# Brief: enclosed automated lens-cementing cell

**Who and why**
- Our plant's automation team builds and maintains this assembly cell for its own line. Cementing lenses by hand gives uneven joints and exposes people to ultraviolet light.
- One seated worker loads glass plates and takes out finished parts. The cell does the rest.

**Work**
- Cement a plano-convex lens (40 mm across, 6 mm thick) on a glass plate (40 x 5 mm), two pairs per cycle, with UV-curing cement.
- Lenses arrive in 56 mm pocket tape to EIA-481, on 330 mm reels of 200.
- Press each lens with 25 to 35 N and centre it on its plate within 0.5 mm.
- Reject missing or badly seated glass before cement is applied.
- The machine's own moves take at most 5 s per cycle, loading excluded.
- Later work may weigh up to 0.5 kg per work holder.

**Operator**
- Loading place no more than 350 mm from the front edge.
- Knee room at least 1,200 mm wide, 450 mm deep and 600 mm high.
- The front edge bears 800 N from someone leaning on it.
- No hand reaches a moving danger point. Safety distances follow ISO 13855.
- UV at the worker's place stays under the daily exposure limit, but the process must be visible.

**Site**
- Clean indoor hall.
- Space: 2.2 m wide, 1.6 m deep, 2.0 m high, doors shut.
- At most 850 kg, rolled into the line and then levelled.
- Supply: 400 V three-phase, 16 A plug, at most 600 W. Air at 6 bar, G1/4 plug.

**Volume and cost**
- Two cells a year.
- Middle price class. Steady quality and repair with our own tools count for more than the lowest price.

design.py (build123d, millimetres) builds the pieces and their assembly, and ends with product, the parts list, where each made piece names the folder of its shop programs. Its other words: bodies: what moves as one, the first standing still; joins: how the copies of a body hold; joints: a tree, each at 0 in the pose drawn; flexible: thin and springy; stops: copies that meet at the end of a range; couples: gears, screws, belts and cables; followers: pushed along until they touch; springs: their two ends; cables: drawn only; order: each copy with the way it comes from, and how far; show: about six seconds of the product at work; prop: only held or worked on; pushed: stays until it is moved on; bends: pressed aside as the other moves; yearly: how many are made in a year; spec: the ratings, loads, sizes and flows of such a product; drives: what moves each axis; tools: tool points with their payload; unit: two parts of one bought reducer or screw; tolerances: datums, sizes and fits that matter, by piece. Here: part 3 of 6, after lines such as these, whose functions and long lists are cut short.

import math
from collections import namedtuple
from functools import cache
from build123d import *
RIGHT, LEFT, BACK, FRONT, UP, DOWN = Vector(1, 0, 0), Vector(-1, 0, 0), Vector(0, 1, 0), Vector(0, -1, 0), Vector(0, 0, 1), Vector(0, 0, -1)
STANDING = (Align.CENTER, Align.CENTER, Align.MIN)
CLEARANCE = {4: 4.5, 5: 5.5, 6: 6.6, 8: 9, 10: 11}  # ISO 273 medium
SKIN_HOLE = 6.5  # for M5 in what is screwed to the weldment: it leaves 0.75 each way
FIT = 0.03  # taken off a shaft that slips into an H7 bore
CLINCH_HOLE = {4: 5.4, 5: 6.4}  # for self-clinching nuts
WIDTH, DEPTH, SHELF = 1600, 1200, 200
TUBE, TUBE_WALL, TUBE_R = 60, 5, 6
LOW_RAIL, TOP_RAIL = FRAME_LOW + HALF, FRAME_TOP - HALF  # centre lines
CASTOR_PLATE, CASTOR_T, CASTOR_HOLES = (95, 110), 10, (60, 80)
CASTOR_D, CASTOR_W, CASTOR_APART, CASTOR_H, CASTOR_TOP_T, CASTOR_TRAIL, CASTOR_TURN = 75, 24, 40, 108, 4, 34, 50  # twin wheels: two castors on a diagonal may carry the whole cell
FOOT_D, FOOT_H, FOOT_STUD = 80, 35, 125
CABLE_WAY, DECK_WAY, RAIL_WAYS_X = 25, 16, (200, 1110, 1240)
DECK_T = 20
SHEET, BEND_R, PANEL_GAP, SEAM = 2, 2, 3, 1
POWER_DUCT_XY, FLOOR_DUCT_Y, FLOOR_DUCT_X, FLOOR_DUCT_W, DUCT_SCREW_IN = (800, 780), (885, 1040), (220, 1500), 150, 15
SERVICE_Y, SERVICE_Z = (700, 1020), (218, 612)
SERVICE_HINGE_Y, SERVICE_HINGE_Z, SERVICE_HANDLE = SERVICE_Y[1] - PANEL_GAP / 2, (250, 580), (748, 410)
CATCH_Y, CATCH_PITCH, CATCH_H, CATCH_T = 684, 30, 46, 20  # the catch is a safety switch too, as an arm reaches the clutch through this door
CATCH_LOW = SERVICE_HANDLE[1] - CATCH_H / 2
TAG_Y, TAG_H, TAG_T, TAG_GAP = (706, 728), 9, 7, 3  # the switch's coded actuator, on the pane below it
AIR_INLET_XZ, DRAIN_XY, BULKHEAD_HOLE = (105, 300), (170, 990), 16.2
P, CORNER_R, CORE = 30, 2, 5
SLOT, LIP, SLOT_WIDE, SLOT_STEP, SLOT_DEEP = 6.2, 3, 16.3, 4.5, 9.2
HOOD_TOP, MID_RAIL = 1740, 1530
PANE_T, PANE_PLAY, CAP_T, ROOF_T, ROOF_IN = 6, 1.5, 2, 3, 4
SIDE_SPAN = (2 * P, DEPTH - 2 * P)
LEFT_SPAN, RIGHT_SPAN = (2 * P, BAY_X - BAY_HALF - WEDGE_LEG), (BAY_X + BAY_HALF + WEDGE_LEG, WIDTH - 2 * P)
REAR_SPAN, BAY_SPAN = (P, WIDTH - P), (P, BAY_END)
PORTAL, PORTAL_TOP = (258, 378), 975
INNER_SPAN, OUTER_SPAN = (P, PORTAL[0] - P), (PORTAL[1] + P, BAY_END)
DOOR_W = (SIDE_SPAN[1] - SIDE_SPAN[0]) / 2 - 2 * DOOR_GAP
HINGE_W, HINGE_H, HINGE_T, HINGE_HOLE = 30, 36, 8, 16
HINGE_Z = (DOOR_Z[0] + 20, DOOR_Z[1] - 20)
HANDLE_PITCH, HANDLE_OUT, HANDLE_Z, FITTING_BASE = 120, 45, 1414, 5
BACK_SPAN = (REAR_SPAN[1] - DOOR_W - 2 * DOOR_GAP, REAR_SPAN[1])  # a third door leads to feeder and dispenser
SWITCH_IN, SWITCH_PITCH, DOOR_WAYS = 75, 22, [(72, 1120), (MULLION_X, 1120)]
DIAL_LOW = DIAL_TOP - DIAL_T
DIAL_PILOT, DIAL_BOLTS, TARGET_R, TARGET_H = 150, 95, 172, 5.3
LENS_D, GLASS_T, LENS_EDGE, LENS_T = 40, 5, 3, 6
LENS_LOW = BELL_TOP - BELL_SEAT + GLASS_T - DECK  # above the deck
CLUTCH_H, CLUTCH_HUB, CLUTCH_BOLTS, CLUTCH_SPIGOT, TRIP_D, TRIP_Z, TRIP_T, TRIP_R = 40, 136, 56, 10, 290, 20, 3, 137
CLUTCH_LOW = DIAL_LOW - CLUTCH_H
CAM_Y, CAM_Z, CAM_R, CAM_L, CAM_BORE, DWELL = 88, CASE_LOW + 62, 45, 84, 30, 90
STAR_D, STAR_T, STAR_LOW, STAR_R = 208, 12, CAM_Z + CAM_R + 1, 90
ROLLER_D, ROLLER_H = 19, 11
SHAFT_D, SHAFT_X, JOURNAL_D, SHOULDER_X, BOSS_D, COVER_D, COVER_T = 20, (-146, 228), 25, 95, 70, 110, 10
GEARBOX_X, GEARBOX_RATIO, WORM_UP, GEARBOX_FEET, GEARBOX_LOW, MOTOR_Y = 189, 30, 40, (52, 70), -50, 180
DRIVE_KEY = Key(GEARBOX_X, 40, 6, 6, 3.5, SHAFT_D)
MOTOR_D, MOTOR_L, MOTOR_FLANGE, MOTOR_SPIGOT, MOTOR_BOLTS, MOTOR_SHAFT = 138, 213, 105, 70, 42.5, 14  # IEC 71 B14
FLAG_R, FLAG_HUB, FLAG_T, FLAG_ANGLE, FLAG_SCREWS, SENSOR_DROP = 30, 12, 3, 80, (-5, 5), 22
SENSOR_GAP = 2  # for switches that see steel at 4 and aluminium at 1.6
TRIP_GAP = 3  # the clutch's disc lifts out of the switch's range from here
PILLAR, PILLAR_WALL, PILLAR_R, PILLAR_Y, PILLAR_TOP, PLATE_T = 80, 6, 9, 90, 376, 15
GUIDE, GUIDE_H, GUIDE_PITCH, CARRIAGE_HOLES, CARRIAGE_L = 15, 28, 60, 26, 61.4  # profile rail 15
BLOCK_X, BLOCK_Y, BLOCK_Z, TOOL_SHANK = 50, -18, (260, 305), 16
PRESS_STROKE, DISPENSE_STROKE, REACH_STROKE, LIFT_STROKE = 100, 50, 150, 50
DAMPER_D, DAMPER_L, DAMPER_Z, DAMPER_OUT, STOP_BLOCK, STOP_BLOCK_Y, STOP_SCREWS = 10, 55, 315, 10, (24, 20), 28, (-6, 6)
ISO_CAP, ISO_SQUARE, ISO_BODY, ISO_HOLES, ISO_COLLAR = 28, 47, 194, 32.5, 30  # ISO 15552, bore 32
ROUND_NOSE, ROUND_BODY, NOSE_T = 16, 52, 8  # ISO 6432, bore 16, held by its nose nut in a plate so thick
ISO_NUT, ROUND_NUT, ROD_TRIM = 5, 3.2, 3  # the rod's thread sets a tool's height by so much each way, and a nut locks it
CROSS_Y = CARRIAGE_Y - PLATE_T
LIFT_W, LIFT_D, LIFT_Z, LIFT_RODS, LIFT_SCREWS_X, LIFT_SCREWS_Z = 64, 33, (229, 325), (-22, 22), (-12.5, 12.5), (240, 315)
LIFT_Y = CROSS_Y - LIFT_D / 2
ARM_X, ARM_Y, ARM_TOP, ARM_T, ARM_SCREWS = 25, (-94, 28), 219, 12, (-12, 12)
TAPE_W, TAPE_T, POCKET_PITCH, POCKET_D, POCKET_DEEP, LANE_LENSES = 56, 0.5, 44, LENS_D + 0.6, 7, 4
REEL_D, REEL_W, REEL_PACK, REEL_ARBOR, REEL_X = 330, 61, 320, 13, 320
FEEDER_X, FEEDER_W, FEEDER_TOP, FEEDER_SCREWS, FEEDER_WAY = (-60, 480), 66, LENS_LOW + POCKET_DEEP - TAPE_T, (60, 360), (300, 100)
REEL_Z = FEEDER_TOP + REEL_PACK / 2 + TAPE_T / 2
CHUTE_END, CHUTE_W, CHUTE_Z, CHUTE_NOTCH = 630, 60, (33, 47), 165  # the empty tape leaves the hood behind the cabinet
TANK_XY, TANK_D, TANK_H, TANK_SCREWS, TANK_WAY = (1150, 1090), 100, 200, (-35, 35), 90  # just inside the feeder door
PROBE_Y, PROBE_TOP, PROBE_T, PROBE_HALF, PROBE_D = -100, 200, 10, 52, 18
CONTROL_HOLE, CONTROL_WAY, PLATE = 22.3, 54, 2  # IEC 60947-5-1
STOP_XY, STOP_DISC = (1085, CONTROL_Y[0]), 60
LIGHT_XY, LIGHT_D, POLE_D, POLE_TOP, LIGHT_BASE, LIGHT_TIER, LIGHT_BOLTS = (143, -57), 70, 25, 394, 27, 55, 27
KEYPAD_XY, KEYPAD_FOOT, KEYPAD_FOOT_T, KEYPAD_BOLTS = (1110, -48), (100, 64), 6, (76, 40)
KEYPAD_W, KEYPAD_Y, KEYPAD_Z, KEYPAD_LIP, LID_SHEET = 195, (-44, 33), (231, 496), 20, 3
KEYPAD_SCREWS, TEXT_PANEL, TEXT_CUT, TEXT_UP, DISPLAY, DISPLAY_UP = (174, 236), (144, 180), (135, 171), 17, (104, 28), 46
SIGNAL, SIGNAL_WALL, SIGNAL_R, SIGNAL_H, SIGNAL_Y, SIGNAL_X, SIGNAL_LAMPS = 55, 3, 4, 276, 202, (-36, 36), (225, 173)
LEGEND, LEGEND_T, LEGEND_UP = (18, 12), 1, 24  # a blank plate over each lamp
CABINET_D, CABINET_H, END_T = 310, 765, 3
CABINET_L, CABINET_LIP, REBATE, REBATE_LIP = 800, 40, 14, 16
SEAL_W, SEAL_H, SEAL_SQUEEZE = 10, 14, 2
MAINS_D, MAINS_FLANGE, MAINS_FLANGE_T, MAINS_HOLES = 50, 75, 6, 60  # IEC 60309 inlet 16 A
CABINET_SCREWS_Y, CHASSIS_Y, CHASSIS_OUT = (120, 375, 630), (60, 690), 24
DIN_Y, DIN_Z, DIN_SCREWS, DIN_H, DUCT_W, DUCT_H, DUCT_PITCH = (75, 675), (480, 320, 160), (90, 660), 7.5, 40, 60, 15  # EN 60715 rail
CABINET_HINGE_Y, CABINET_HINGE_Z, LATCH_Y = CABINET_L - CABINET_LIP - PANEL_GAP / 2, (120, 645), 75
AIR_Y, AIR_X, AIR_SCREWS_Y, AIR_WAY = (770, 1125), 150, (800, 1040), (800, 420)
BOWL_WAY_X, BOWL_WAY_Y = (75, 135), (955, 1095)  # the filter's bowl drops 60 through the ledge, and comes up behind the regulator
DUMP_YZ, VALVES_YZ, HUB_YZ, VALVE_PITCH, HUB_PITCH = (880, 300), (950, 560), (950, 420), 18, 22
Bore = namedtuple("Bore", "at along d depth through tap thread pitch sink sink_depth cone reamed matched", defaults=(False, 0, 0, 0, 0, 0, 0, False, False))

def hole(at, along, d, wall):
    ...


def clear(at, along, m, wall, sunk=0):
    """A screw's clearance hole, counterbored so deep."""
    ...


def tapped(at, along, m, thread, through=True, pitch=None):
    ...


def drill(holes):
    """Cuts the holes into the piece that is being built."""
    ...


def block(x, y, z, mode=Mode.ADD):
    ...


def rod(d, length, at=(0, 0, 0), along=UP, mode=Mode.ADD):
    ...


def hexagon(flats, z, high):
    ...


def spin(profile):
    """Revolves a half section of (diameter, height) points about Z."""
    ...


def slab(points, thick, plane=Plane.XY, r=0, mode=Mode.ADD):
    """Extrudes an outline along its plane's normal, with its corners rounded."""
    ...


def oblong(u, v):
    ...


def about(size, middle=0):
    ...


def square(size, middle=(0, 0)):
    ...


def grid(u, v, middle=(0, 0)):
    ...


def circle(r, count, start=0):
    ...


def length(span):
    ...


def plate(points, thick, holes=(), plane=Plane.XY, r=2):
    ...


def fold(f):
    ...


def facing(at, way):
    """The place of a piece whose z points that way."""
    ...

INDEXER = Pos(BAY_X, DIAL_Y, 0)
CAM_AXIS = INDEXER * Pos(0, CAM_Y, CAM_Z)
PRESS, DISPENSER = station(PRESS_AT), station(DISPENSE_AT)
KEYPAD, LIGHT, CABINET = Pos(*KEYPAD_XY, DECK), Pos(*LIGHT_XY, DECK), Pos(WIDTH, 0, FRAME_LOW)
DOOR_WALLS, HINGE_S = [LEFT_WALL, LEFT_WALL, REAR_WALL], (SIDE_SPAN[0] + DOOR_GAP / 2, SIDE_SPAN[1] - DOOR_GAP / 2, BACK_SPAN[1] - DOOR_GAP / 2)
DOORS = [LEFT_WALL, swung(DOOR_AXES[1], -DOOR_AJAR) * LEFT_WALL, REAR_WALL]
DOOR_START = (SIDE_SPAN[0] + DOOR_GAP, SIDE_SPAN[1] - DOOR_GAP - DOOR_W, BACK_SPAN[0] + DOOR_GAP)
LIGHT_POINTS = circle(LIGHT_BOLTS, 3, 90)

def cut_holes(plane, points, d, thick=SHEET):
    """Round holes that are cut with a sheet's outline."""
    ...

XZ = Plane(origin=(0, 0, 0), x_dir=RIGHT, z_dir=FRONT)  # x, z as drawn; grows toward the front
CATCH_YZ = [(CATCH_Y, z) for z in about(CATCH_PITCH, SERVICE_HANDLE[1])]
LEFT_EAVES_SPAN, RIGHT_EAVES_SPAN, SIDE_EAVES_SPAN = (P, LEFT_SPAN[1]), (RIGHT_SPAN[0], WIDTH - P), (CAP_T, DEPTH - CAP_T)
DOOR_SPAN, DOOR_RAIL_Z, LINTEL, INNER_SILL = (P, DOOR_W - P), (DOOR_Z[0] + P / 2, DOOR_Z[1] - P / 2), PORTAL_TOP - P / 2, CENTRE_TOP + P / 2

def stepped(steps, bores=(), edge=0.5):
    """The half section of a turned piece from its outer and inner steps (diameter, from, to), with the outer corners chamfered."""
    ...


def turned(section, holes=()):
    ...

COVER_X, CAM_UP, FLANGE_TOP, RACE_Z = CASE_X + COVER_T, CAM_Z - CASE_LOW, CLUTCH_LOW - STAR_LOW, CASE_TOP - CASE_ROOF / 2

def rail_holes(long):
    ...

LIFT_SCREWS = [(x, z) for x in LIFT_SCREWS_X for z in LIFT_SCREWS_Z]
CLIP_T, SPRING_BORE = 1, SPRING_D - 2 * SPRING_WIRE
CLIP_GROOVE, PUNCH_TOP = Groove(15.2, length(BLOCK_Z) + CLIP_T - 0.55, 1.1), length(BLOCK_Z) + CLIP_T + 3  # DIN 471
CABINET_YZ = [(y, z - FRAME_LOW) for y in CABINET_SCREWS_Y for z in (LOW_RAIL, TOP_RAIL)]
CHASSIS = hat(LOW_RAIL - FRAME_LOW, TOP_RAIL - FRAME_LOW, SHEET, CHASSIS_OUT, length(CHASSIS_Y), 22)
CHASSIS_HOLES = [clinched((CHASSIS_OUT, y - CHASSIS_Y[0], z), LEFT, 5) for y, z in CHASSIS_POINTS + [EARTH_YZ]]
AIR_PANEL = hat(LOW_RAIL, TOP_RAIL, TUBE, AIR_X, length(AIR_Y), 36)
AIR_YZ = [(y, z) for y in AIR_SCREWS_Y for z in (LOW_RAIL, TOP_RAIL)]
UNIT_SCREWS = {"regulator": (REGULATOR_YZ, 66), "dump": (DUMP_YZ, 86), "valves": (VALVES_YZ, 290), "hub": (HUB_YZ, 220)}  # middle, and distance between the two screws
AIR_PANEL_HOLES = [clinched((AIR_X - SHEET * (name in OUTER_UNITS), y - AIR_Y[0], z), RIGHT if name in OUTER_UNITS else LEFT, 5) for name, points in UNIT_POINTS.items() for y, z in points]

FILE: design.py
def make_chassis():
    with BuildPart() as chassis:
        fold(CHASSIS)
        cut_holes(Plane.YZ.offset(SHEET), [(y - CHASSIS_Y[0], z) for y, z in CABINET_YZ], SKIN_HOLE)
        drill(CHASSIS_HOLES)
    return chassis.part


def make_air_panel():
    with BuildPart() as panel:
        fold(AIR_PANEL)
        cut_holes(Plane.YZ.offset(TUBE), [(y - AIR_Y[0], z) for y, z in AIR_YZ], SKIN_HOLE)
        cut_holes(Plane.YZ.offset(AIR_X - SHEET), [(AIR_WAY[0] - AIR_Y[0], AIR_WAY[1])], CABLE_WAY)
        slab(oblong(BOWL_WAY_X, [y - AIR_Y[0] for y in BOWL_WAY_Y]), TUBE, Plane.XY.offset(LOW_RAIL), 10, Mode.SUBTRACT)
        drill(AIR_PANEL_HOLES)
    return panel.part


# ---------------------------------------------------------------- standard fasteners

HEX_KEY, SPANNER = {4: 3, 5: 4, 6: 5, 8: 6, 10: 8}, {5: 8, 6: 10, 8: 13, 10: 16, 12: 18, 16: 24}


def socket_screw(head, m, long, key):
    with BuildPart() as screw:
        spin([(0, -long), (m - 1, -long), (m, 0.5 - long)] + head + [(0, head[-1][1])])
        with BuildSketch(Plane.XY.offset(head[-1][1])):
            RegularPolygon(key / 2, 6, major_radius=False)
        extrude(amount=-0.35 * m, mode=Mode.SUBTRACT)
    return screw.part


@cache
def make_cap_screw(m, long):
    d = {4: 7, 5: 8.5, 6: 10, 8: 13, 10: 16}[m]
    return socket_screw([(m, 0), (d, 0), (d, 0.9 * m), (0.9 * d, m)], m, long, HEX_KEY[m])


@cache
def make_button_head(m, long):
    d, key = {4: (7.6, 2.5), 5: (9.5, 3), 6: (10.5, 4)}[m]
    return socket_screw([(m, 0), (d, 0), (d, 0.08 * m), (0.9 * d, 0.22 * m), (0.46 * d, 0.54 * m)], m, long, key)


@cache
def make_flat_head(m, long):
    return socket_screw([(m, -0.62 * m), (2.24 * m, 0)], m, long, HEX_KEY[m] - 1)


@cache
def make_set_screw(m, long):
    return socket_screw([(m, 0)], m, long, m / 2)


@cache
def make_hexagon_bolt(m, long):
    with BuildPart() as bolt:
        hexagon(SPANNER[m], 0, 0.66 * m)
        rod(m, long, along=DOWN)
    return bolt.part


@cache
def make_nut(m, high, flats=None):
    with BuildPart() as nut:
        hexagon(flats or SPANNER[m], 0, high)
        rod(m, high, mode=Mode.SUBTRACT)
    return nut.part


@cache
def make_locking_nut():
    """M5, with a nylon ring."""
    with BuildPart() as nut:
        hexagon(SPANNER[5], 0, 4.7)
        rod(7.5, 6.2)
        rod(5, 6.2, mode=Mode.SUBTRACT)
    return nut.part


@cache
def make_washer(bore, d, thick):
    return turned(oblong((bore, d), (0, thick)))


@cache
def make_earth_stud():
    return turned([(0, 0), (5, 0), (5, 11.4), (3.8, 12), (0, 12)])


@cache
def make_circlip():
    inner, wide, lug, gap = CLIP_GROOVE.d / 2, 2.2, (3.4, 3.7), 3.3
    with BuildPart() as ring:
        with BuildSketch():
            with Locations((0, 0.2 * wide)):
                Circle(inner + 0.8 * wide)
            with Locations(*[(x, -0.6 * inner) for x in about(gap + lug[0])]):
                Rectangle(lug[0], inner + lug[1], align=(Align.CENTER, Align.MAX))
            Circle(inner + lug[1], mode=Mode.INTERSECT)
            Circle(inner, mode=Mode.SUBTRACT)
            Rectangle(gap, inner + 2 * lug[1], align=(Align.CENTER, Align.MAX), mode=Mode.SUBTRACT)
            with Locations(*[(x, -inner - 1.4) for x in about(gap + lug[0])]):  # for the pliers
                Circle(0.85, mode=Mode.SUBTRACT)
        extrude(amount=CLIP_T)
    return ring.part


@cache
def make_clinch_nut(m):
    body = {4: 7.9, 5: 8.7}[m]
    return turned([(m, -0.9), (CLINCH_HOLE[m], -0.9), (CLINCH_HOLE[m], 0), (body, 0), (body, 2), (m, 2)])


TOOTHED_T = 0.6


@cache
def make_toothed_washer():
    with BuildPart() as washer:
        spin(oblong((5.3, 10), (0, TOOTHED_T)))
        with PolarLocations(5, 11):
            Box(2.4, 0.8, 2 * TOOTHED_T, mode=Mode.SUBTRACT)
    return washer.part


@cache
def make_dowel(d, long):
    return turned(stepped([(d, 0, long)], edge=0.8))


@cache
def make_slot_nut():
    with BuildPart() as nut:
        slab([(-5.3, 0), (-5.3, -3.2), (-3.5, -5), (3.5, -5), (5.3, -3.2), (5.3, 0), (2.95, 0), (2.95, 0.9), (-2.95, 0.9), (-2.95, 0)], 17, Plane.YZ.offset(-8.5))
        Cylinder(2.5, 12, mode=Mode.SUBTRACT)
    return nut.part


@cache
def make_key(key):
    with BuildPart() as piece:
        with BuildSketch():
            SlotOverall(key.long, key.wide)
        extrude(amount=key.high)
    return piece.part


# ---------------------------------------------------------------- bought fittings

@cache
def make_foot_stud():
    with BuildPart() as stud:
        rod(16, FOOT_STUD)
        hexagon(24, -9, 9)
        rod(14, 15, (0, 0, -9), DOWN)
    return stud.part


@cache
def make_foot_base():
    return turned([(0, -FOOT_H), (FOOT_D, -FOOT_H), (FOOT_D, 6 - FOOT_H), (34, 18 - FOOT_H), (28, 22 - FOOT_H), (14, 22 - FOOT_H), (14, -24), (0, -24)])


AXLE = Rot(0, 0, CASTOR_TURN) * Pos(-CASTOR_TRAIL, 0, CASTOR_D / 2 - CASTOR_H) * Rot(90, 0, 0)


@cache
def make_castor_fork():
    """One leg between the two wheels, which the axle's heads keep on."""
    heads = CASTOR_APART + CASTOR_W + 4
    with BuildPart() as fork:
        slab(oblong(about(CASTOR_PLATE[0] - 10), about(CASTOR_PLATE[1] - 10)), CASTOR_TOP_T, Plane.XY.offset(-CASTOR_TOP_T), 8)
        cut_holes(Plane.XY.offset(-CASTOR_TOP_T), grid(*CASTOR_HOLES), CLEARANCE[8], CASTOR_TOP_T)
        rod(64, 16, (0, 0, -CASTOR_TOP_T), DOWN)
        slab([(-12, -9), (10, -11), (CASTOR_TRAIL + 22, 51), (CASTOR_TRAIL - 20, 51), (-9, 16)], 15, Plane(AXLE).offset(-7.5), 3)
        with Locations(AXLE):
            Cylinder(5, heads)
        with Locations(*[AXLE * Pos(0, 0, z) for z in about(heads)]):
            Cylinder(9, 3)
    return fork.part


@cache
def make_castor_wheel():
    return turned(stepped([(CASTOR_D, *about(CASTOR_W))], [(10, *about(CASTOR_W))], 2))


@cache
def make_grille(g, fan=False):
    inner = g.cut - 6
    with BuildPart() as grille:
        slab(square(g.size), g.proud, r=4)
        chamfer(grille.edges().group_by(Axis.Z)[-1], g.proud / 3)
        block(about(g.cut - 0.4), about(g.cut - 0.4), (-g.deep, 0))
        for side in (-1, 1):  # barbs that snap in behind the sheet
            edge = side * (g.cut / 2 - 0.2)
            slab([(edge - side, -SHEET), (edge + side * 0.8, -SHEET), (edge, -SHEET - 5), (edge - side, -SHEET - 5)], g.cut / 2, XZ.offset(-g.cut / 4))
        block(about(inner), about(inner), (-g.deep, g.proud - 3), Mode.SUBTRACT)
        with GridLocations(0, 12, 1, int(inner // 12)):
            Box(inner, 3, 2 * g.proud, mode=Mode.SUBTRACT)
        if fan:
            rod(50, 30, (0, 0, -g.deep))
            block(about(inner), about(8), (-g.deep, 3 - g.deep))
            with Locations(*[Pos(0, 0, 18 - g.deep) * Rot(0, 0, 72 * k) * Pos(40, 0, 0) * Rot(30, 0, 0) for k in range(5)]):
                Box(42, 34, 2)
    return grille.part


def hinge_leaf(side, knuckles):
    with BuildPart() as leaf:
        block((side * 7, side * HINGE_W), (0, HINGE_T), about(HINGE_H))
        chamfer(leaf.edges().filter_by(Axis.Y).group_by(Axis.X)[-1 if side > 0 else 0], 4)
        for z in knuckles:
            rod(13, length(z), (0, HINGE_T, z[0]))
            block((0, side * 7), (HINGE_T - 6.5, HINGE_T), z)
        if side < 0:
            rod(6, HINGE_H, (0, HINGE_T, -HINGE_H / 2))
        else:
            rod(6.1, HINGE_H, (0, HINGE_T, -HINGE_H / 2), mode=Mode.SUBTRACT)
        drill([clear((side * HINGE_HOLE, HINGE_T, 0), FRONT, 5, HINGE_T, HINGE_T - FITTING_BASE)])
    return leaf.part


@cache
def make_fixed_leaf():
    return hinge_leaf(-1, [(-HINGE_H / 2, -HINGE_H / 4), (HINGE_H / 4, HINGE_H / 2)])


@cache
def make_moving_leaf():
    return hinge_leaf(1, [about(HINGE_H / 2 - 0.2)])


@cache
def make_handle():
    with BuildPart() as handle:
        with BuildSketch(Plane.YZ):
            RectangleRounded(2 * HANDLE_OUT, HANDLE_PITCH + 18, 20)
            RectangleRounded(2 * HANDLE_OUT - 24, HANDLE_PITCH - 18, 12, mode=Mode.SUBTRACT)
            Rectangle(2 * HANDLE_OUT, 2 * HANDLE_PITCH, align=(Align.MIN, Align.CENTER), mode=Mode.INTERSECT)
        extrude(amount=9, both=True)
        drill([clear((0, HANDLE_OUT, z), FRONT, 5, HANDLE_OUT, HANDLE_OUT - FITTING_BASE) for z in about(HANDLE_PITCH)])
    return handle.part


ACTUATOR_T, SWITCH_T, SWITCH_W = 12, 25, 44


@cache
def make_door_switch():
    low = DOOR_RAIL_Z[1] - MID_RAIL - 12
    with BuildPart() as switch:
        slab([(0, 13), (-SWITCH_T, 13), (-SWITCH_T, low), (-ACTUATOR_T, low), (-ACTUATOR_T, -13), (0, -13)], SWITCH_W, Plane.YZ.offset(-SWITCH_W / 2), 1)
        drill([clear((x, -SWITCH_T, 0), BACK, 5, SWITCH_T, SWITCH_T - FITTING_BASE) for x in about(SWITCH_PITCH)])
    return switch.part


@cache
def make_door_actuator():
    return plate(oblong(about(SWITCH_W), about(24)), ACTUATOR_T, [clear((x, -ACTUATOR_T, 0), BACK, 5, ACTUATOR_T, ACTUATOR_T - FITTING_BASE) for x in about(SWITCH_PITCH)], XZ)


def make_magnet_catch():
    x, y = SHEET + CATCH_T, SERVICE_Y[0]
    with BuildPart() as catch:
        slab([(SHEET, CATCH_Y - 9), (x, CATCH_Y - 9), (x, y + 26), (PANE_T + SHEET, y + 26), (PANE_T + SHEET, y - 4), (SHEET, y - 4)], CATCH_H, Plane.XY.offset(CATCH_LOW), 1)
        cut_holes(Plane.YZ.offset(SHEET), CATCH_YZ, 5, 12)
    return catch.part


def make_catch_tag():
    return plate(oblong(TAG_Y, (-TAG_H, 0)), TAG_T, plane=Plane.YZ)


@cache
def make_profile_cap():
    with BuildPart() as cap:
        slab(square(P), CAP_T, r=CORNER_R)
        rod(CORE, 6, along=DOWN)
    return cap.part


@cache
def make_tube_plug():
    inner = SIGNAL - 2 * SIGNAL_WALL
    with BuildPart() as plug:
        slab(square(SIGNAL), 4, r=SIGNAL_R)
        slab(square(inner), 12, Plane.XY.offset(-12), 2)
        block(about(inner - 4), about(inner - 4), (-12, 0), Mode.SUBTRACT)
    return plug.part


@cache
def make_grommet(d, wall):
    return turned([(d - 6, -3), (d - 1, -3), (d + 2, 0), (d, 0), (d, wall), (d + 6, wall), (d + 6, wall + 3), (d - 6, wall + 3)])


@cache
def make_cable_bush():
    high = DECK_T + KEYPAD_FOOT_T
    return turned([(DECK_WAY - 2, -2), (DECK_WAY + 3, -2), (DECK_WAY + 3, 0), (DECK_WAY, 0), (DECK_WAY, high - 1), (DECK_WAY - 1, high), (DECK_WAY - 3, high), (DECK_WAY - 3, -1)])


LATCH_DEEP, TONGUE_L, TONGUE_FLAT, TONGUE_RAMP = REBATE + SHEET, 45, 10, (8, 3)  # the tongue rides up behind the return lip, and draws the door on to its seals


def make_latch_housing():
    return turned([(10.1, -LATCH_DEEP + 0.1), (20, -LATCH_DEEP + 0.1), (20, 0), (28, 0), (26, 6), (16.2, 6), (16.2, 0), (10.1, 0)])


def make_latch_spindle():
    with BuildPart() as spindle:
        spin([(0, -LATCH_DEEP), (10, -LATCH_DEEP), (10, 0.05), (16, 0.05), (16, 1), (0, 1)])
        block(about(7), about(7), (1, 6))
        block(about(7), about(7), (-LATCH_DEEP - 3, -LATCH_DEEP))
        rod(4, 9, (0, 0, -LATCH_DEEP - 3), mode=Mode.SUBTRACT)
    return spindle.part


def make_latch_tongue():
    """Both edges are bent back as ramps."""
    flat, (run, rise) = TONGUE_FLAT / 2, TONGUE_RAMP
    face = [(-flat - run, -rise), (-flat, 0), (flat, 0), (flat + run, -rise)]
    with BuildPart() as tongue:
        slab(face + [(y, z - 3) for y, z in face[::-1]], TONGUE_L + 10, Plane((-TONGUE_L, 0, -LATCH_DEEP), BACK, RIGHT))
        block(about(7), about(7), (-LATCH_DEEP - 3, -LATCH_DEEP), Mode.SUBTRACT)
    return tongue.part


def make_door_seal(long):
    """A hollow D, which stands on its sticky back and points along x."""
    with BuildPart() as seal:
        with BuildSketch():
            for wall, mode in ((0, Mode.ADD), (1.5, Mode.SUBTRACT)):
                with Locations((SEAL_H - SEAL_W / 2, 0)):
                    Circle(SEAL_W / 2 - wall, mode=mode)
                    Rectangle(SEAL_H - SEAL_W / 2 - wall, SEAL_W - 2 * wall, align=(Align.MAX, Align.CENTER), mode=mode)
        extrude(amount=long / 2, both=True)
    return seal.part


# ---------------------------------------------------------------- bought drive parts

@cache
def make_follower():
    return socket_screw([(8, 0), (14, 0), (14, 1), (ROLLER_D - 1, 1), (ROLLER_D, 1.5), (ROLLER_D, ROLLER_H + 0.5), (ROLLER_D - 1, ROLLER_H + 1)], 8, STAR_T, 4)


BOX_HALF, WHEEL_D, SLEEVE_D, WORM_D = 36, 62, 35, 17.6
MOTOR_FACE = MOTOR_Y - CAM_Y
MOTOR_POINTS = circle(MOTOR_BOLTS, 4, 45)

def make_gearbox_case():
    """About the output's axis, which is x; the worm lies along y above it."""
    with BuildPart() as case:
        slab(oblong(about(100), (GEARBOX_LOW, WORM_UP + 30)), 2 * BOX_HALF, Plane.YZ.offset(-BOX_HALF), 6)
        rod(80, 2 * BOX_HALF + 4, (-BOX_HALF - 2, 0, 0), RIGHT)
        rod(48, MOTOR_FACE - 50, (0, 50, WORM_UP), BACK)
        rod(MOTOR_FLANGE, 8, (0, MOTOR_FACE, WORM_UP), FRONT)
        rod(MOTOR_SPIGOT, 3, (0, MOTOR_FACE, WORM_UP), FRONT, Mode.SUBTRACT)
        rod(SLEEVE_D + 0.1, 100, (-50, 0, 0), RIGHT, Mode.SUBTRACT)
        rod(WHEEL_D + 6, 20.2, (-10.1, 0, 0), RIGHT, Mode.SUBTRACT)
        rod(WORM_D + 0.1, 100, (0, -42.1, WORM_UP), BACK, Mode.SUBTRACT)
        rod(26.1, MOTOR_FACE - 40, (0, 39.9, WORM_UP), BACK, Mode.SUBTRACT)
        rod(32, 6.2, (0, 43.9, WORM_UP), BACK, Mode.SUBTRACT)
        drill([hole((x, MOTOR_FACE, WORM_UP + z), FRONT, CLEARANCE[6], 8) for x, z in MOTOR_POINTS] + [Bore(Vector(x, y, GEARBOX_LOW), UP, 8, 14) for x, y in grid(*GEARBOX_FEET)])
    return case.part


def make_worm_wheel():
    with BuildPart() as wheel:
        rod(SLEEVE_D, 2 * BOX_HALF + 6, (-BOX_HALF - 3, 0, 0), RIGHT)
        rod(WHEEL_D, 20, (-10, 0, 0), RIGHT)
        rod(SHAFT_D, 100, (-50, 0, 0), RIGHT, Mode.SUBTRACT)
        block(about(100), (0, SHAFT_D / 2 + 2.8), about(DRIVE_KEY.wide), Mode.SUBTRACT)
    return wheel.part


def make_worm():
    with BuildPart() as worm:
        rod(WORM_D, 82, (0, -42, WORM_UP), BACK)
        rod(26, MOTOR_FACE - 44, (0, 40, WORM_UP), BACK)
        rod(31, 6, (0, 44, WORM_UP), BACK)
        rod(MOTOR_SHAFT, 32, (0, MOTOR_FACE, WORM_UP), FRONT, Mode.SUBTRACT)
        block((0, 9.3), (MOTOR_FACE - 32, MOTOR_FACE), about(5, WORM_UP), Mode.SUBTRACT)
    return worm.part


MOTOR_END, BRAKE_L, TERMINAL_BOX = 165, 36, (-100, -25)


def make_motor_stator():
    with BuildPart() as stator:
        rod(MOTOR_SPIGOT, 2.5)
        rod(MOTOR_FLANGE, 16, along=DOWN)
        with BuildSketch(Plane.XY.offset(-16)):
            Circle(MOTOR_D / 2 - 10)
            with PolarLocations(MOTOR_D / 2 - 7, 24):
                Rectangle(14, 3)
        extrude(amount=16 - MOTOR_END)
        block(about(76), (55, 112), TERMINAL_BOX)
        rod(66, MOTOR_END - 40, (0, 0, -20), DOWN, Mode.SUBTRACT)
        rod(15.1, MOTOR_END + 3, (0, 0, 2.5), DOWN, Mode.SUBTRACT)
        drill([Bore(Vector(x, y, 0), DOWN, 6, 12) for x, y in MOTOR_POINTS])
    return stator.part


def make_motor_rotor():
    with BuildPart() as rotor:
        spin([(0, 30), (MOTOR_SHAFT, 30), (MOTOR_SHAFT, 0), (15, 0), (15, -20.1), (30, -20.1), (30, -40), (65.4, -40), (65.4, -125), (30, -125), (30, 20.1 - MOTOR_END), (15, 20.1 - MOTOR_END),
              (15, -MOTOR_END - 0.2), (60, -MOTOR_END - 0.2), (60, -MOTOR_END - 6), (15, -MOTOR_END - 6), (15, -MOTOR_END - BRAKE_L - 4), (110, -MOTOR_END - BRAKE_L - 4), (110, 4 - MOTOR_L), (0, 4 - MOTOR_L)])
        block(about(5), (0, 9), (5, 25))
    return rotor.part


def make_motor_brake():
    return turned([(66, -MOTOR_END), (87, -MOTOR_END), (87, -MOTOR_END - BRAKE_L), (25, -MOTOR_END - BRAKE_L), (25, -MOTOR_END - 6.2), (66, -MOTOR_END - 6.2)])


def make_motor_cowl():
    return turned([(MOTOR_D - 28, -MOTOR_END), (MOTOR_D, -MOTOR_END), (MOTOR_D, 6 - MOTOR_L), (MOTOR_D - 12, -MOTOR_L), (0, -MOTOR_L), (0, 1 - MOTOR_L), (MOTOR_D - 13, 1 - MOTOR_L), (MOTOR_D - 2, 6.5 - MOTOR_L),
                   (MOTOR_D - 2, -MOTOR_END - 1), (MOTOR_D - 28, -MOTOR_END - 1)], [hole((x, y, -MOTOR_L), UP, 9, 1) for x, y in circle(22, 8) + circle(42, 16)])


SENSOR_L = 60


@cache
def make_proximity_switch():
    return turned([(0, 0), (12, 0), (12, -SENSOR_L + 8), (10, -SENSOR_L + 8), (10, -SENSOR_L), (0, -SENSOR_L)])


# ---------------------------------------------------------------- bought station parts

@cache
def make_guide_rail(long):
    with BuildPart() as guide:
        half = [(GUIDE / 2, 0), (GUIDE / 2, 5), (5.5, 7), (5.5, 10), (GUIDE / 2, 12), (GUIDE / 2, GUIDE)]
        slab(half + [(-y, z) for y, z in half[::-1]], long, Plane.YZ.offset(-long / 2))
        drill([clear((s, 0, GUIDE), DOWN, 4, GUIDE, 5.3) for s in rail_holes(long)])
    return guide.part


@cache
def make_carriage():
    with BuildPart() as carriage:
        half = [(7.55, 4.3), (7.55, 5.03), (5.55, 7.03), (5.55, 9.97), (7.55, 11.97), (7.55, GUIDE + 0.05)]
        slab([(-17, 4.3), (-17, GUIDE_H), (17, GUIDE_H), (17, 4.3)] + half + [(-y, z) for y, z in half[::-1]], CARRIAGE_L, Plane.YZ.offset(-CARRIAGE_L / 2))
        for side in (-1, 1):
            block((side * 19.7, side * 40), about(40), (GUIDE_H - 1, GUIDE_H), Mode.SUBTRACT)
        drill([Bore(Vector(x, y, GUIDE_H), DOWN, 4, 5.5) for x, y in grid(CARRIAGE_HOLES, CARRIAGE_HOLES)])
    return carriage.part


ISO_PORTS, ISO_ROD, ROUND_ROD = (-ISO_CAP / 2, ISO_CAP / 2 - ISO_BODY), (26, 48), (22, 38)  # rods: where the thread starts and ends


def make_iso_cylinder():
    with BuildPart() as body:
        for z in (-ISO_CAP, -ISO_BODY):
            slab(square(ISO_SQUARE), ISO_CAP, Plane.XY.offset(z), 4.7)
        with BuildSketch(Plane.XY.offset(-ISO_CAP)):
            RectangleRounded(ISO_SQUARE - 3, ISO_SQUARE - 3, 5.6)
            with PolarLocations(ISO_SQUARE / 2 - 1.5, 4):
                Rectangle(6, 5.2, mode=Mode.SUBTRACT)
        extrude(amount=2 * ISO_CAP - ISO_BODY)
        for z in (-ISO_CAP - 25, ISO_CAP + 5 - ISO_BODY):  # end switches
            block((18, 25), about(5), (z, z + 20))
        rod(ISO_COLLAR, 18)
        rod(32, ISO_BODY - 2 * ISO_CAP, (0, 0, -ISO_CAP), DOWN, Mode.SUBTRACT)
        rod(12.2, 18 + ISO_CAP, (0, 0, -ISO_CAP), mode=Mode.SUBTRACT)
        drill([Bore(Vector(x, y, 0), DOWN, 6, 16) for x, y in grid(ISO_HOLES, ISO_HOLES)] + [Bore(Vector(0, ISO_SQUARE / 2, z), FRONT, 9.73, 10) for z in ISO_PORTS])
    return body.part


def piston_rod(bore, room, stroke, d, m, thread):
    """Drawn in; room is the span of the barrel's inside."""
    low, high = room[0] + 0.05, room[1] - stroke - 0.05
    return turned([(0, low), (bore - 0.2, low), (bore - 0.2, high), (d, high), (d, thread[0])] + [(m, thread[0])] * (m != d) + [(m, thread[1]), (0, thread[1])])


def make_iso_rod():
    return piston_rod(32, (ISO_CAP - ISO_BODY, -ISO_CAP), PRESS_STROKE, 12, 10, ISO_ROD)


def round_ports(stroke):
    return -6, 6 - ROUND_BODY - stroke


def make_round_cylinder(stroke):
    end = -ROUND_BODY - stroke
    with BuildPart() as body:
        spin([(6.2, 17), (ROUND_NOSE, 17), (ROUND_NOSE, 0), (20, 0), (20, -12), (17.3, -12), (17.3, end + 12), (20, end + 12), (20, end), (0, end), (0, end + 12), (16, end + 12), (16, -12), (6.2, -12)])
        for z in (-34, end + 16):  # end switches
            block((8.2, 15), about(6), (z, z + 18))
        drill([Bore(Vector(0, 10, z), FRONT, 5, 5) for z in round_ports(stroke)])
    return body.part


def make_round_rod(stroke):
    return piston_rod(16, (12 - ROUND_BODY - stroke, -12), stroke, 6, 6, ROUND_ROD)


LIFT_ROOM, LIFT_PORTS = (LIFT_Z[0] + 11, LIFT_Z[1] - 10), (LIFT_Z[0] + 12, LIFT_Z[1] - 12)


def make_lift_cylinder():
    with BuildPart() as body:
        slab(oblong(about(LIFT_W), about(LIFT_D, LIFT_Y)), length(LIFT_Z), Plane.XY.offset(LIFT_Z[0]), 2)
        rod(16, length(LIFT_ROOM), (0, LIFT_Y, LIFT_ROOM[0]), mode=Mode.SUBTRACT)
        rod(8.2, 11, (0, LIFT_Y, LIFT_Z[0]), mode=Mode.SUBTRACT)
        drill([hole((x, LIFT_Y, LIFT_Z[0]), UP, 10.1, length(LIFT_Z)) for x in LIFT_RODS] + [clear((x, CROSS_Y - LIFT_D, z), BACK, 5, LIFT_D) for x, z in LIFT_SCREWS]
              + [Bore(Vector(0, CROSS_Y - LIFT_D, z + shift), BACK, 5, 5) for z, shift in zip(LIFT_PORTS, (14, -14))])
    return body.part


def make_lift_yoke():
    with BuildPart() as yoke:
        slab(oblong(about(LIFT_W - 2), about(25, LIFT_Y)), LIFT_Z[0] - 1 - ARM_TOP, Plane.XY.offset(ARM_TOP), 2)
        for x in LIFT_RODS:
            rod(10, LIFT_Z[1] - ARM_TOP, (x, LIFT_Y, ARM_TOP))
        rod(8, LIFT_ROOM[1] - ARM_TOP - 1, (0, LIFT_Y, ARM_TOP))
        rod(15.8, length(LIFT_ROOM) - LIFT_STROKE - 0.1, (0, LIFT_Y, LIFT_ROOM[1] - 0.05), DOWN)
        drill([hole((x, LIFT_Y, ARM_TOP), UP, 5, 9) for x in ARM_SCREWS])
    return yoke.part


COUPLING_L, SMALL_COUPLING_L = (round(PILLAR_TOP + thick - start - ROD_TRIM - nut - BLOCK_Z[1]) for thick, start, nut in ((PLATE_T, ISO_ROD[0], ISO_NUT), (NOSE_T, ROUND_ROD[0], ROUND_NUT)))


@cache
def make_coupling(m, d, long):
    """A floating joint: a stud M8 below, and the rod's thread above."""
    with BuildPart() as joint:
        rod(8, 12, along=DOWN)
        hexagon(13, 0, 8)
        spin([(0, 8), (9, 8), (9, 18), (d, 20), (d, long - 16), (d - 4, long - 14), (d - 4, long), (m, long), (m, long - 24), (0, long - 24)])
    return joint.part


@cache
def make_damper():
    with BuildPart() as damper:
        spin(stepped([(DAMPER_D, 0, DAMPER_L - 5)]))
        hexagon(7, DAMPER_L - 5, 5)
    return damper.part


ELBOW_OUT, ELBOW_UP = 16, 10


@cache
def make_flow_control(m):
    with BuildPart() as elbow:
        rod(m, 4, along=DOWN)
        hexagon(m + 4, 0, 4)
        rod(11, 13, (0, 0, 4))
        rod(6, 7, (0, 0, 17))
        rod(9, ELBOW_OUT, (0, 0, ELBOW_UP), RIGHT)
    return elbow.part


DOSER_H, HOLDER_L, CUP_PORT = 62, 34, 14
CUP_NECK, CUP_H, CUP_GIVE = (-3, -7.5), 21, 2.5  # the lip is pressed back so far on a lens; the bellows give 6, enough for a lens that lies on the nest's rim
FEEDER_HOLES, TANK_HOLES = ([tapped((x, 0, 0), UP, 6, 12, False) for x in screws] for screws in (FEEDER_SCREWS, TANK_SCREWS))


@cache
def make_dispensing_valve():
    tip = LENS_LOW + 2 + DISPENSE_STROKE - BLOCK_Z[1]
    return turned([(0, tip), (1.2, tip), (1.2, tip + 25), (6, tip + 32), (8, tip + 50), (TOOL_SHANK - FIT, tip + 60), (TOOL_SHANK - FIT, 0), (24, 0), (24, DOSER_H - 4), (18, DOSER_H), (0, DOSER_H)])


@cache
def make_cup_holder():
    with BuildPart() as holder:
        spin([(0, 8), (5, 8), (5, 0), (12, 0), (12, -HOLDER_L), (5, -HOLDER_L), (5, 6 - HOLDER_L), (2.5, 6 - HOLDER_L), (2.5, 2 - CUP_PORT), (0, 2 - CUP_PORT)])
        rod(6, 8, (4, 0, -CUP_PORT), RIGHT)
        rod(2.5, 12, (0, 0, -CUP_PORT), RIGHT, Mode.SUBTRACT)
    return holder.part


@cache
def make_cup_fitting():
    with BuildPart() as fitting:
        hexagon(8, CUP_NECK[0], -CUP_NECK[0])
        rod(5, 4.5)
        rod(4.5, -CUP_NECK[1], along=DOWN)
        Cylinder(1.1, 20, mode=Mode.SUBTRACT)
    return fitting.part


@cache
def make_suction_cup():
    outside = [(7.5, CUP_NECK[0]), (7.5, CUP_NECK[1]), (18.4, -11.3), (18.4, -12.1), (12.3, -15.9), (20, -CUP_H)]
    return turned(outside + [(d - 3, z) for d, z in outside[::-1]])


@cache
def make_feeder():
    """The tape runs forward on top, round the sprocket in the nose, and back inside to the chute; its cover film is peeled off and wound up inside."""
    side, inner, axle = XZ.offset(-FEEDER_W / 2), REEL_W + 1, (REEL_X, -FEEDER_W / 2, REEL_Z)
    with BuildPart() as feeder:
        slab(oblong(FEEDER_X, (0, FEEDER_TOP)), FEEDER_W, side, 25)
        slab([(REEL_X - 110, FEEDER_TOP), (REEL_X + 110, FEEDER_TOP), (REEL_X + 25, REEL_Z + 20), (REEL_X - 25, REEL_Z + 20)], FEEDER_W, side)  # the reel hangs in slots of two cheeks
        block(FEEDER_X, about(inner), (FEEDER_TOP, REEL_Z + REEL_D), Mode.SUBTRACT)
        rod(REEL_D + 6, inner, (REEL_X, -inner / 2, REEL_Z), BACK, Mode.SUBTRACT)
        rod(REEL_ARBOR, FEEDER_W, axle, BACK, Mode.SUBTRACT)
        block(about(REEL_ARBOR, REEL_X), about(FEEDER_W), (REEL_Z, REEL_Z + REEL_D), Mode.SUBTRACT)
        block(FEEDER_X, about(POCKET_D + 3 * TAPE_T), (LENS_LOW - TAPE_T, FEEDER_TOP), Mode.SUBTRACT)
        block((FEEDER_X[1], CHUTE_END), about(CHUTE_W), CHUTE_Z)
        block((FEEDER_X[1], CHUTE_END), about(TAPE_W + 1), about(POCKET_DEEP + 3, sum(CHUTE_Z) / 2), Mode.SUBTRACT)
        drill(FEEDER_HOLES)
    return feeder.part


@cache
def make_lens_reel():
    pockets, floor = [(k * POCKET_PITCH, 0) for k in range(LANE_LENSES)], LENS_LOW - TAPE_T
    with BuildPart() as reel:
        rod(REEL_PACK, REEL_W, (REEL_X, -REEL_W / 2, REEL_Z), BACK)
        rod(REEL_ARBOR, FEEDER_W, (REEL_X, -FEEDER_W / 2, REEL_Z), BACK)
        for side in (FRONT, BACK):
            rod(REEL_D, 2, (REEL_X, side.Y * REEL_W / 2, REEL_Z), -side)
        block((-POCKET_PITCH / 2 - 4, REEL_X), about(TAPE_W), (FEEDER_TOP, FEEDER_TOP + TAPE_T))
        block(((LANE_LENSES - 0.5) * POCKET_PITCH, REEL_X), about(POCKET_D), (floor, FEEDER_TOP))
        for x, y in pockets:
            rod(POCKET_D + 2 * TAPE_T, POCKET_DEEP, (x, y, floor))
        cut_holes(Plane.XY.offset(LENS_LOW), pockets, POCKET_D, POCKET_DEEP)
    return reel.part


def make_cement_tank():
    with BuildPart() as tank:
        spin([(0, 0), (TANK_D, 0), (TANK_D, TANK_H - 25), (TANK_D + 16, TANK_H - 25), (TANK_D + 16, TANK_H - 2), (TANK_D + 12, TANK_H), (0, TANK_H)])
        slab(square(36, (-25, 0)), 40, Plane.XY.offset(TANK_H), 3)  # the regulator, with knob and gauge
        rod(28, 25, (-25, 0, TANK_H + 40))
        rod(34, 16, (-25, 18, TANK_H + 21), BACK)
        drill(TANK_HOLES)
    return tank.part


@cache
def make_glass_plate():
    return turned(stepped([(LENS_D, 0, GLASS_T)], edge=0.3))


@cache
def make_lens():
    with BuildPart() as lens:
        with BuildSketch(Plane.XZ):
            with BuildLine():
                Polyline((0, LENS_T), (0, 0), (LENS_D / 2, 0), (LENS_D / 2, LENS_EDGE))
                TangentArc((0, LENS_T), (LENS_D / 2, LENS_EDGE), tangent=(1, 0))
            make_face()
        revolve(axis=Axis.Z)
    return lens.part


PROBE_UP = 45


@cache
def make_probe(reach):
    with BuildPart() as probe:
        spin([(0, 1 - reach), (12, 1 - reach), (12, -reach), (PROBE_D, -reach), (PROBE_D, 30), (12, 32), (12, PROBE_UP), (0, PROBE_UP)])
        hexagon(24, 0, 4)
    return probe.part


# ---------------------------------------------------------------- bought controls

BARREL, BARREL_L, BLOCK_DEEP, LAMP_DEEP = 22, 20, 50, 36


@cache
def make_bezel(d, high):
    return turned([(0, -BARREL_L), (BARREL, -BARREL_L), (BARREL, 0), (d, 0), (d, high - 2), (d - 3, high), (d - 7, high), (d - 7, high - 6), (0, high - 6)])


@cache
def make_button_cap(d, high):
    return turned([(0, high - 6), (d - 7.4, high - 6), (d - 7.4, high - 1.5), (d - 12, high - 0.5), (0, high - 0.5)])


@cache
def make_selector_knob(d, high):
    with BuildPart() as knob:
        rod(d - 7.4, 9, (0, 0, high - 6))
        slab(oblong(about(8), about(d)), 13, Plane.XY.offset(high + 2), 3)
    return knob.part


def make_mushroom(d, high):
    return turned([(0, high - 6), (d - 7.4, high - 6), (d - 7.4, high + 4), (34, high + 8), (40, high + 16), (40, high + 26), (34, high + 31), (0, high + 33)])


def make_stop_disc():
    return turned(oblong((CONTROL_HOLE, STOP_DISC), (0, 1)))


@cache
def make_contact_block(wide=30, long=40):
    with BuildPart() as contacts:
        rod(30, BARREL_L, along=DOWN)
        slab(oblong(about(wide), about(long)), BLOCK_DEEP - BARREL_L, Plane.XY.offset(-BLOCK_DEEP), 2)
        rod(BARREL, BARREL_L, along=DOWN, mode=Mode.SUBTRACT)
        cut_holes(Plane.XY.offset(-BLOCK_DEEP), grid(wide - 10, long - 12), 6, 3)
    return contacts.part


@cache
def make_lamp():
    return turned([(0, -LAMP_DEEP), (BARREL, -LAMP_DEEP), (BARREL, 0), (29, 0), (29, 7), (26, 11), (16, 13), (0, 13.5)])


@cache
def make_lamp_nut():
    return turned(oblong((BARREL, 29), (0, 5)))


def make_legend_plate():
    return plate(oblong(*map(about, LEGEND)), LEGEND_T, plane=Plane.XZ)


def make_isolator_handle():
    with BuildPart() as handle:
        rod(BARREL, BARREL_L, along=DOWN)
        slab(square(64), 8, r=4)
        rod(50, 12, (0, 0, 8))
        slab(oblong(about(56), about(12)), 16, Plane.XY.offset(20), 4)
    return handle.part


def make_mains_inlet():
    with BuildPart() as inlet:
        spin([(0, -14), (MAINS_D, -14), (MAINS_D, 0), (66, 0), (66, 20), (58, 24), (58, 60), (50, 60), (50, 22), (0, 22)])
        slab(square(MAINS_FLANGE), MAINS_FLANGE_T, r=6)
        cut_holes(Plane.XY, grid(MAINS_HOLES, MAINS_HOLES), CLEARANCE[5], MAINS_FLANGE_T)
        with Locations(*[(x, y, 22) for x, y in circle(13, 5)]):
            Cylinder(2.5, 30, align=STANDING)
    return inlet.part


def make_air_inlet():
    with BuildPart() as inlet:
        spin([(6, -22), (16, -22), (16, 0), (12, 8), (12, 16), (10, 17), (10, 20), (12, 21), (11, 28), (6, 28)])
        hexagon(19, 0, 8)
        rod(6, 8, mode=Mode.SUBTRACT)
    return inlet.part


LIGHT_FOOT_T, LIGHT_FOOT_H = 10, 23
TIERS = [POLE_TOP + LIGHT_BASE + k * LIGHT_TIER for k in range(4)]


def make_light_foot():
    return turned([(16, 0), (LIGHT_D, 0), (LIGHT_D, LIGHT_FOOT_T - 1), (LIGHT_D - 2, LIGHT_FOOT_T), (40, LIGHT_FOOT_T), (34, LIGHT_FOOT_H), (POLE_D, LIGHT_FOOT_H), (POLE_D, 4), (16, 4)],
                  [clear((x, y, LIGHT_FOOT_T), DOWN, 4, LIGHT_FOOT_T, 3) for x, y in LIGHT_POINTS])


def make_light_pole():
    return turned(oblong((POLE_D - 4, POLE_D), (4, POLE_TOP + 12)))


def make_light_base():
    return turned([(POLE_D, POLE_TOP), (44, POLE_TOP), (LIGHT_D - 4, POLE_TOP + 10), (LIGHT_D - 2, TIERS[0]), (0, TIERS[0]), (0, POLE_TOP + 12), (POLE_D, POLE_TOP + 12)])


@cache
def make_light_tier():
    return turned([(0, 0), (LIGHT_D - 3, 0), (LIGHT_D - 3, 2), (LIGHT_D, 3), (LIGHT_D, LIGHT_TIER - 3), (LIGHT_D - 3, LIGHT_TIER - 2), (LIGHT_D - 3, LIGHT_TIER), (LIGHT_D - 9, LIGHT_TIER), (LIGHT_D - 9, 3), (24, 3), (24, 35), (0, 35)])


def make_light_cap():
    return turned([(0, 0), (LIGHT_D - 1, 0), (LIGHT_D - 1, 10), (LIGHT_D - 8, 15), (0, 17)])


TEXT_DEEP = 38


def make_text_panel():
    wide, high = TEXT_CUT[0] - 0.4, TEXT_CUT[1] - 0.4
    with BuildPart() as panel:
        slab(oblong(*map(about, TEXT_PANEL)), 5, r=4)
        block(about(wide), about(high), (-TEXT_DEEP, 0))
        for side in (-1, 1):  # spring clips
            edge = side * wide / 2
            slab([(edge - side, -LID_SHEET), (edge + side * 0.8, -LID_SHEET), (edge, -LID_SHEET - 6), (edge - side, -LID_SHEET - 6)], 60, XZ.offset(-30))
        block(about(wide - 4), about(high - 4), (2 - TEXT_DEEP, -8), Mode.SUBTRACT)
        block(about(DISPLAY[0]), about(DISPLAY[1], DISPLAY_UP), (3, 5), Mode.SUBTRACT)
        with BuildSketch(Plane.XY.offset(5)):
            with Locations((0, 10)):
                with GridLocations(29, 22, 4, 2):  # function keys
                    RectangleRounded(17, 14, 2)
            with Locations((-38, -48)):
                with GridLocations(18, 17, 3, 4):  # number keys
                    RectangleRounded(13, 12, 2)
            with Locations((20, -48)):
                with PolarLocations(16, 4):  # cursor keys
                    RectangleRounded(12, 12, 2)
            with Locations((56, -48)):
                with GridLocations(0, 24, 1, 3):
                    RectangleRounded(15, 18, 2)
        extrude(amount=1)
    return panel.part


def make_display():
    return plate(oblong(about(DISPLAY[0]), about(DISPLAY[1], DISPLAY_UP)), 1.5, plane=Plane.XY.offset(3), r=0)



Device = namedtuple("Device", "wide high deep row y")
DEVICES = {"Main breaker": Device(54, 90, 70, 0, [600]), "Circuit breaker": Device(18, 90, 70, 0, [555, 525]), "Power supply": Device(60, 100, 125, 0, [465]), "Contactor": Device(45, 78, 90, 0, [375, 315]),
           "Inverter": Device(72, 100, 140, 0, [225]), "PLC": Device(110, 100, 75, 1, [180]), "IO module": Device(70, 100, 75, 1, [285, 360]), "Safety relay": Device(22.5, 99, 115, 1, [450, 480]),
           "Two-hand relay": Device(22.5, 99, 115, 1, [510]), "UV driver": Device(70, 90, 100, 1, [585]), "Terminal strip": Device(372, 56, 44, 2, [450])}


@cache
def make_device(name):
    wide, high, deep = DEVICES[name][:3]
    shoulder = min(0.65 * deep, deep - 8)
    half = [(17, -4), (high / 2, -4), (high / 2, shoulder), (high / 4, shoulder), (high / 4, deep)]
    with BuildPart() as device:
        slab([(17.55, 0), (17.55, -1.05), (17, -1.05)] + half + [(-y, z) for y, z in half[::-1]] + [(-17, -1.05), (-17.55, -1.05), (-17.55, 0)], wide, Plane.YZ.offset(-wide / 2))
        with Locations((0, 0, shoulder)):
            with GridLocations(12, 0.75 * high, int(wide // 12), 2):  # terminal screws
                Box(6, 6, 8, mode=Mode.SUBTRACT)
    return device.part


@cache
def make_din_rail():
    half = [(13.5, 0), (13.5, DIN_H - 1), (17.5, DIN_H - 1), (17.5, DIN_H), (12.5, DIN_H), (12.5, 1)]
    with BuildPart() as din:
        slab([(-y, z) for y, z in half[::-1]] + half, length(DIN_Y), Plane.YZ.offset(DIN_Y[0]))
        cut_holes(Plane.XY, [(s, 0) for s in DIN_SCREWS], CLEARANCE[5], 1)
    return din.part


@cache
def make_duct(span, wide, slotted=False):
    with BuildPart() as duct:
        block(span, about(wide), (0, DUCT_H))
        block(span, about(wide - 4), (2, DUCT_H), Mode.SUBTRACT)
        if slotted:
            with Locations((sum(span) / 2, 0, 10)):
                with GridLocations(DUCT_PITCH, 0, int(length(span) // DUCT_PITCH) - 1, 1):
                    Box(10, wide, DUCT_H, align=STANDING, mode=Mode.SUBTRACT)
        cut_holes(Plane.XY, [(span[0] + DUCT_SCREW_IN, 0), (span[1] - DUCT_SCREW_IN, 0)], CLEARANCE[5], 2)
    return duct.part


LUG_L, LUG_D = 20, 5


@cache
def make_earth_lug():
    with BuildPart() as lug:
        rod(10, 1)
        block((0, 10), about(LUG_D), (0, 1))
        rod(LUG_D, LUG_L - 9, (9, 0, LUG_D / 2), RIGHT)
        rod(5.3, 1, mode=Mode.SUBTRACT)
    return lug.part


UNIT_FOOT, AIR_AXIS, VALVE_PORTS, HUB_ROWS, HUB_H = 3, AIR_X - SHEET - AIR_INLET_XZ[0], (14, 30), (-13, 13), 40


def unit_foot(name, high):
    apart = UNIT_SCREWS[name][1]
    slab(oblong(about(apart + 14), about(high)), UNIT_FOOT, r=3)
    cut_holes(Plane.XY, [(x, 0) for x in about(apart)], CLEARANCE[5], UNIT_FOOT)


def make_regulator():
    with BuildPart() as regulator:
        unit_foot("regulator", 24)
        slab(oblong(about(50), about(60)), AIR_AXIS + 22, Plane.XY.offset(UNIT_FOOT), 4)
        rod(42, 68, (0, -30, AIR_AXIS), FRONT)
        rod(12, 80, (0, -30, AIR_AXIS), FRONT)
        rod(42, 18, (0, 0, AIR_AXIS + 25))
        rod(20, 30, (0, 30, AIR_AXIS), BACK)
    return regulator.part


def make_regulator_knob():
    with BuildPart() as knob:
        rod(44, 24, (0, 30, AIR_AXIS), BACK)
        rod(38, 54, (0, 30, AIR_AXIS), BACK)
        rod(20, 30, (0, 30, AIR_AXIS), BACK, Mode.SUBTRACT)
    return knob.part


def make_dump_valve():
    with BuildPart() as valve:
        unit_foot("dump", 24)
        slab(oblong(about(68), about(60)), AIR_AXIS + 22, Plane.XY.offset(UNIT_FOOT), 4)
        for x in about(34):  # two coils
            block(about(24, x), (30, 72), about(30, AIR_AXIS))
        rod(22, 45, (0, -30, AIR_AXIS), FRONT)
    return valve.part


def make_valve_terminal():
    with BuildPart() as valves:
        unit_foot("valves", 60)
        block(about(268), about(60), (UNIT_FOOT, 42))
        with Locations((0, 0, 42)):
            with GridLocations(VALVE_PITCH, 0, 8, 1):
                Box(VALVE_PITCH - 2, 84, 32, align=STANDING)
    return valves.part


def make_sensor_hub():
    with BuildPart() as hub:
        unit_foot("hub", 56)
        slab(oblong(about(200), about(56)), 27, Plane.XY.offset(UNIT_FOOT), 3)
        with Locations((0, 0, 30)):
            with GridLocations(HUB_PITCH, length(HUB_ROWS), 8, 2):
                Cylinder(7, HUB_H - 30, align=STANDING)
    return hub.part


# ---------------------------------------------------------------- where the pieces stand

def screwed(frame, points, along):
    """Screws whose heads bear at these points of a frame, and whose shanks point along."""
    return [frame * facing(p, -along) for p in points]


def level(points, z):
    return [(x, y, z) for x, y in points]


def across(x, points):
    return [(x, y, z) for y, z in points]


def upright(y, points):
    return [(x, y, z) for x, z in points]


def spanning(walls, span, *levels):
    return [wall * Pos(span[0], 0, z) for z in levels for wall in walls]


def posted(walls, s, z):
    return [wall * Pos(s, 0, z) for wall in walls]


def glazed(walls, s, z):
    return [wall * Pos(s, PANE_T / 2, z) * Rot(90, 0, 0) for wall in walls]


def in_slot(frame, at, out, run):
    """A slot nut under the face at that point."""
    return frame * Plane(Vector(at) - out * LIP, run, out).location


WORLD = Location()
FLAT_X = Plane.YZ.location
DOOR_FRAMES = [door * Pos(s, 0, 0) for door, s in zip(DOORS, DOOR_START)]
HOOD_HINGES = [[wall * Pos(s, P / 2, z) * Rot(0, turn, 0) for wall, s, turn in zip(walls, HINGE_S, (0, 180, 180)) for z in HINGE_Z] for walls in (DOOR_WALLS, DOORS)]  # fixed leaves, moving leaves
SERVICE_HINGES = [Pos(0, SERVICE_HINGE_Y, z) * Rot(0, 0, 90) * Rot(0, 180, 0) for z in SERVICE_HINGE_Z]
CABINET_HINGES = [CABINET * Pos(CABINET_D, CABINET_HINGE_Y, z) * Rot(0, 0, -90) for z in CABINET_HINGE_Z]
SHEET_HINGES = SERVICE_HINGES + CABINET_HINGES
HOOD_HANDLES = [door * Pos(s, P / 2, HANDLE_Z) for door, s in zip(DOOR_FRAMES, (DOOR_W - P / 2, P / 2, P / 2))]
SERVICE_GRIP = Pos(0, *SERVICE_HANDLE) * Rot(0, 0, 90)
SWITCH_S = (*about(2 * SWITCH_IN, DEPTH / 2), BACK_SPAN[0] + SWITCH_IN)
DOOR_SWITCHES = [wall * Pos(s, -P / 2, MID_RAIL) for wall, s in zip(DOOR_WALLS, SWITCH_S)]
ACTUATORS = [door * Pos(s, -P / 2, DOOR_RAIL_Z[1]) for door, s in zip(DOORS, SWITCH_S)]
# Each fitting on a profile: its frame, the point on the profile's face, the way out of the face, and the way the slot runs
FIXED_FITTINGS = [(f, (-HINGE_HOLE, 0, 0), BACK, UP) for f in HOOD_HINGES[0]] + [(f, (x, 0, 0), FRONT, RIGHT) for f in DOOR_SWITCHES for x in about(SWITCH_PITCH)]
DOOR_FITTINGS = [fitting for k in range(len(DOORS)) for fitting in [(f, (HINGE_HOLE, 0, 0), BACK, UP) for f in HOOD_HINGES[1][2 * k:2 * k + 2]]
                 + [(HOOD_HANDLES[k], (0, 0, z), BACK, UP) for z in about(HANDLE_PITCH)] + [(ACTUATORS[k], (x, 0, 0), FRONT, RIGHT) for x in about(SWITCH_PITCH)]]
# Sheet fittings: frame, point on the outer face, and the thickness behind it
SHEET_FITTINGS = [(f, (-HINGE_HOLE, 0, 0), SHEET) for f in SHEET_HINGES] + [(f, (HINGE_HOLE, 0, 0), SHEET) for f in CABINET_HINGES]
PANE_FITTINGS = [(f, (HINGE_HOLE, 0, 0), PANE_T) for f in SERVICE_HINGES] + [(SERVICE_GRIP, (0, 0, z), PANE_T + SHEET) for z in about(HANDLE_PITCH)]
# Rails that hang in the posts' slots by a button head in the core: span, and which ends have one
BOTH = (True, True)
HUNG = {"Side sill": (SIDE_SPAN, BOTH), "Left sill": (LEFT_SPAN, BOTH), "Right sill": (RIGHT_SPAN, BOTH), "Rear sill": (REAR_SPAN, BOTH), "Inner sill": (INNER_SPAN, BOTH), "Outer sill": (OUTER_SPAN, BOTH),
        "Lintel": (PORTAL, BOTH), "Side rail": (SIDE_SPAN, BOTH), "Left rail": (LEFT_SPAN, BOTH), "Right rail": (RIGHT_SPAN, BOTH), "Bay rail": (BAY_SPAN, BOTH), "Back rail": (BACK_SPAN, BOTH),
        "Left eaves": (LEFT_EAVES_SPAN, (False, True)), "Right eaves": (RIGHT_EAVES_SPAN, (True, False)), "Door rail": (DOOR_SPAN, BOTH)}
FLAG_CAP = CAM_AXIS * Plane(LEFT * COVER_X, BACK, LEFT).location
GEARBOX = CAM_AXIS * Pos(GEARBOX_X, 0, 0)
DWELL_SENSOR = CAM_AXIS * facing((SHAFT_X[0] - FLAG_T - SENSOR_GAP, 0, -SENSOR_DROP), RIGHT)
HOME_SENSOR, TRIP_SENSOR = INDEXER * Pos(-TARGET_R, 0, DIAL_LOW - TARGET_H - SENSOR_GAP), INDEXER * Pos(-TRIP_R, 0, CLUTCH_LOW + TRIP_Z - TRIP_GAP)
PRESS_CYLINDER, DISPENSER_CYLINDER = (f * Pos(0, 0, PILLAR_TOP + thick) * Rot(0, 180, 0) for f, thick in ((PRESS, PLATE_T), (DISPENSER, NOSE_T)))
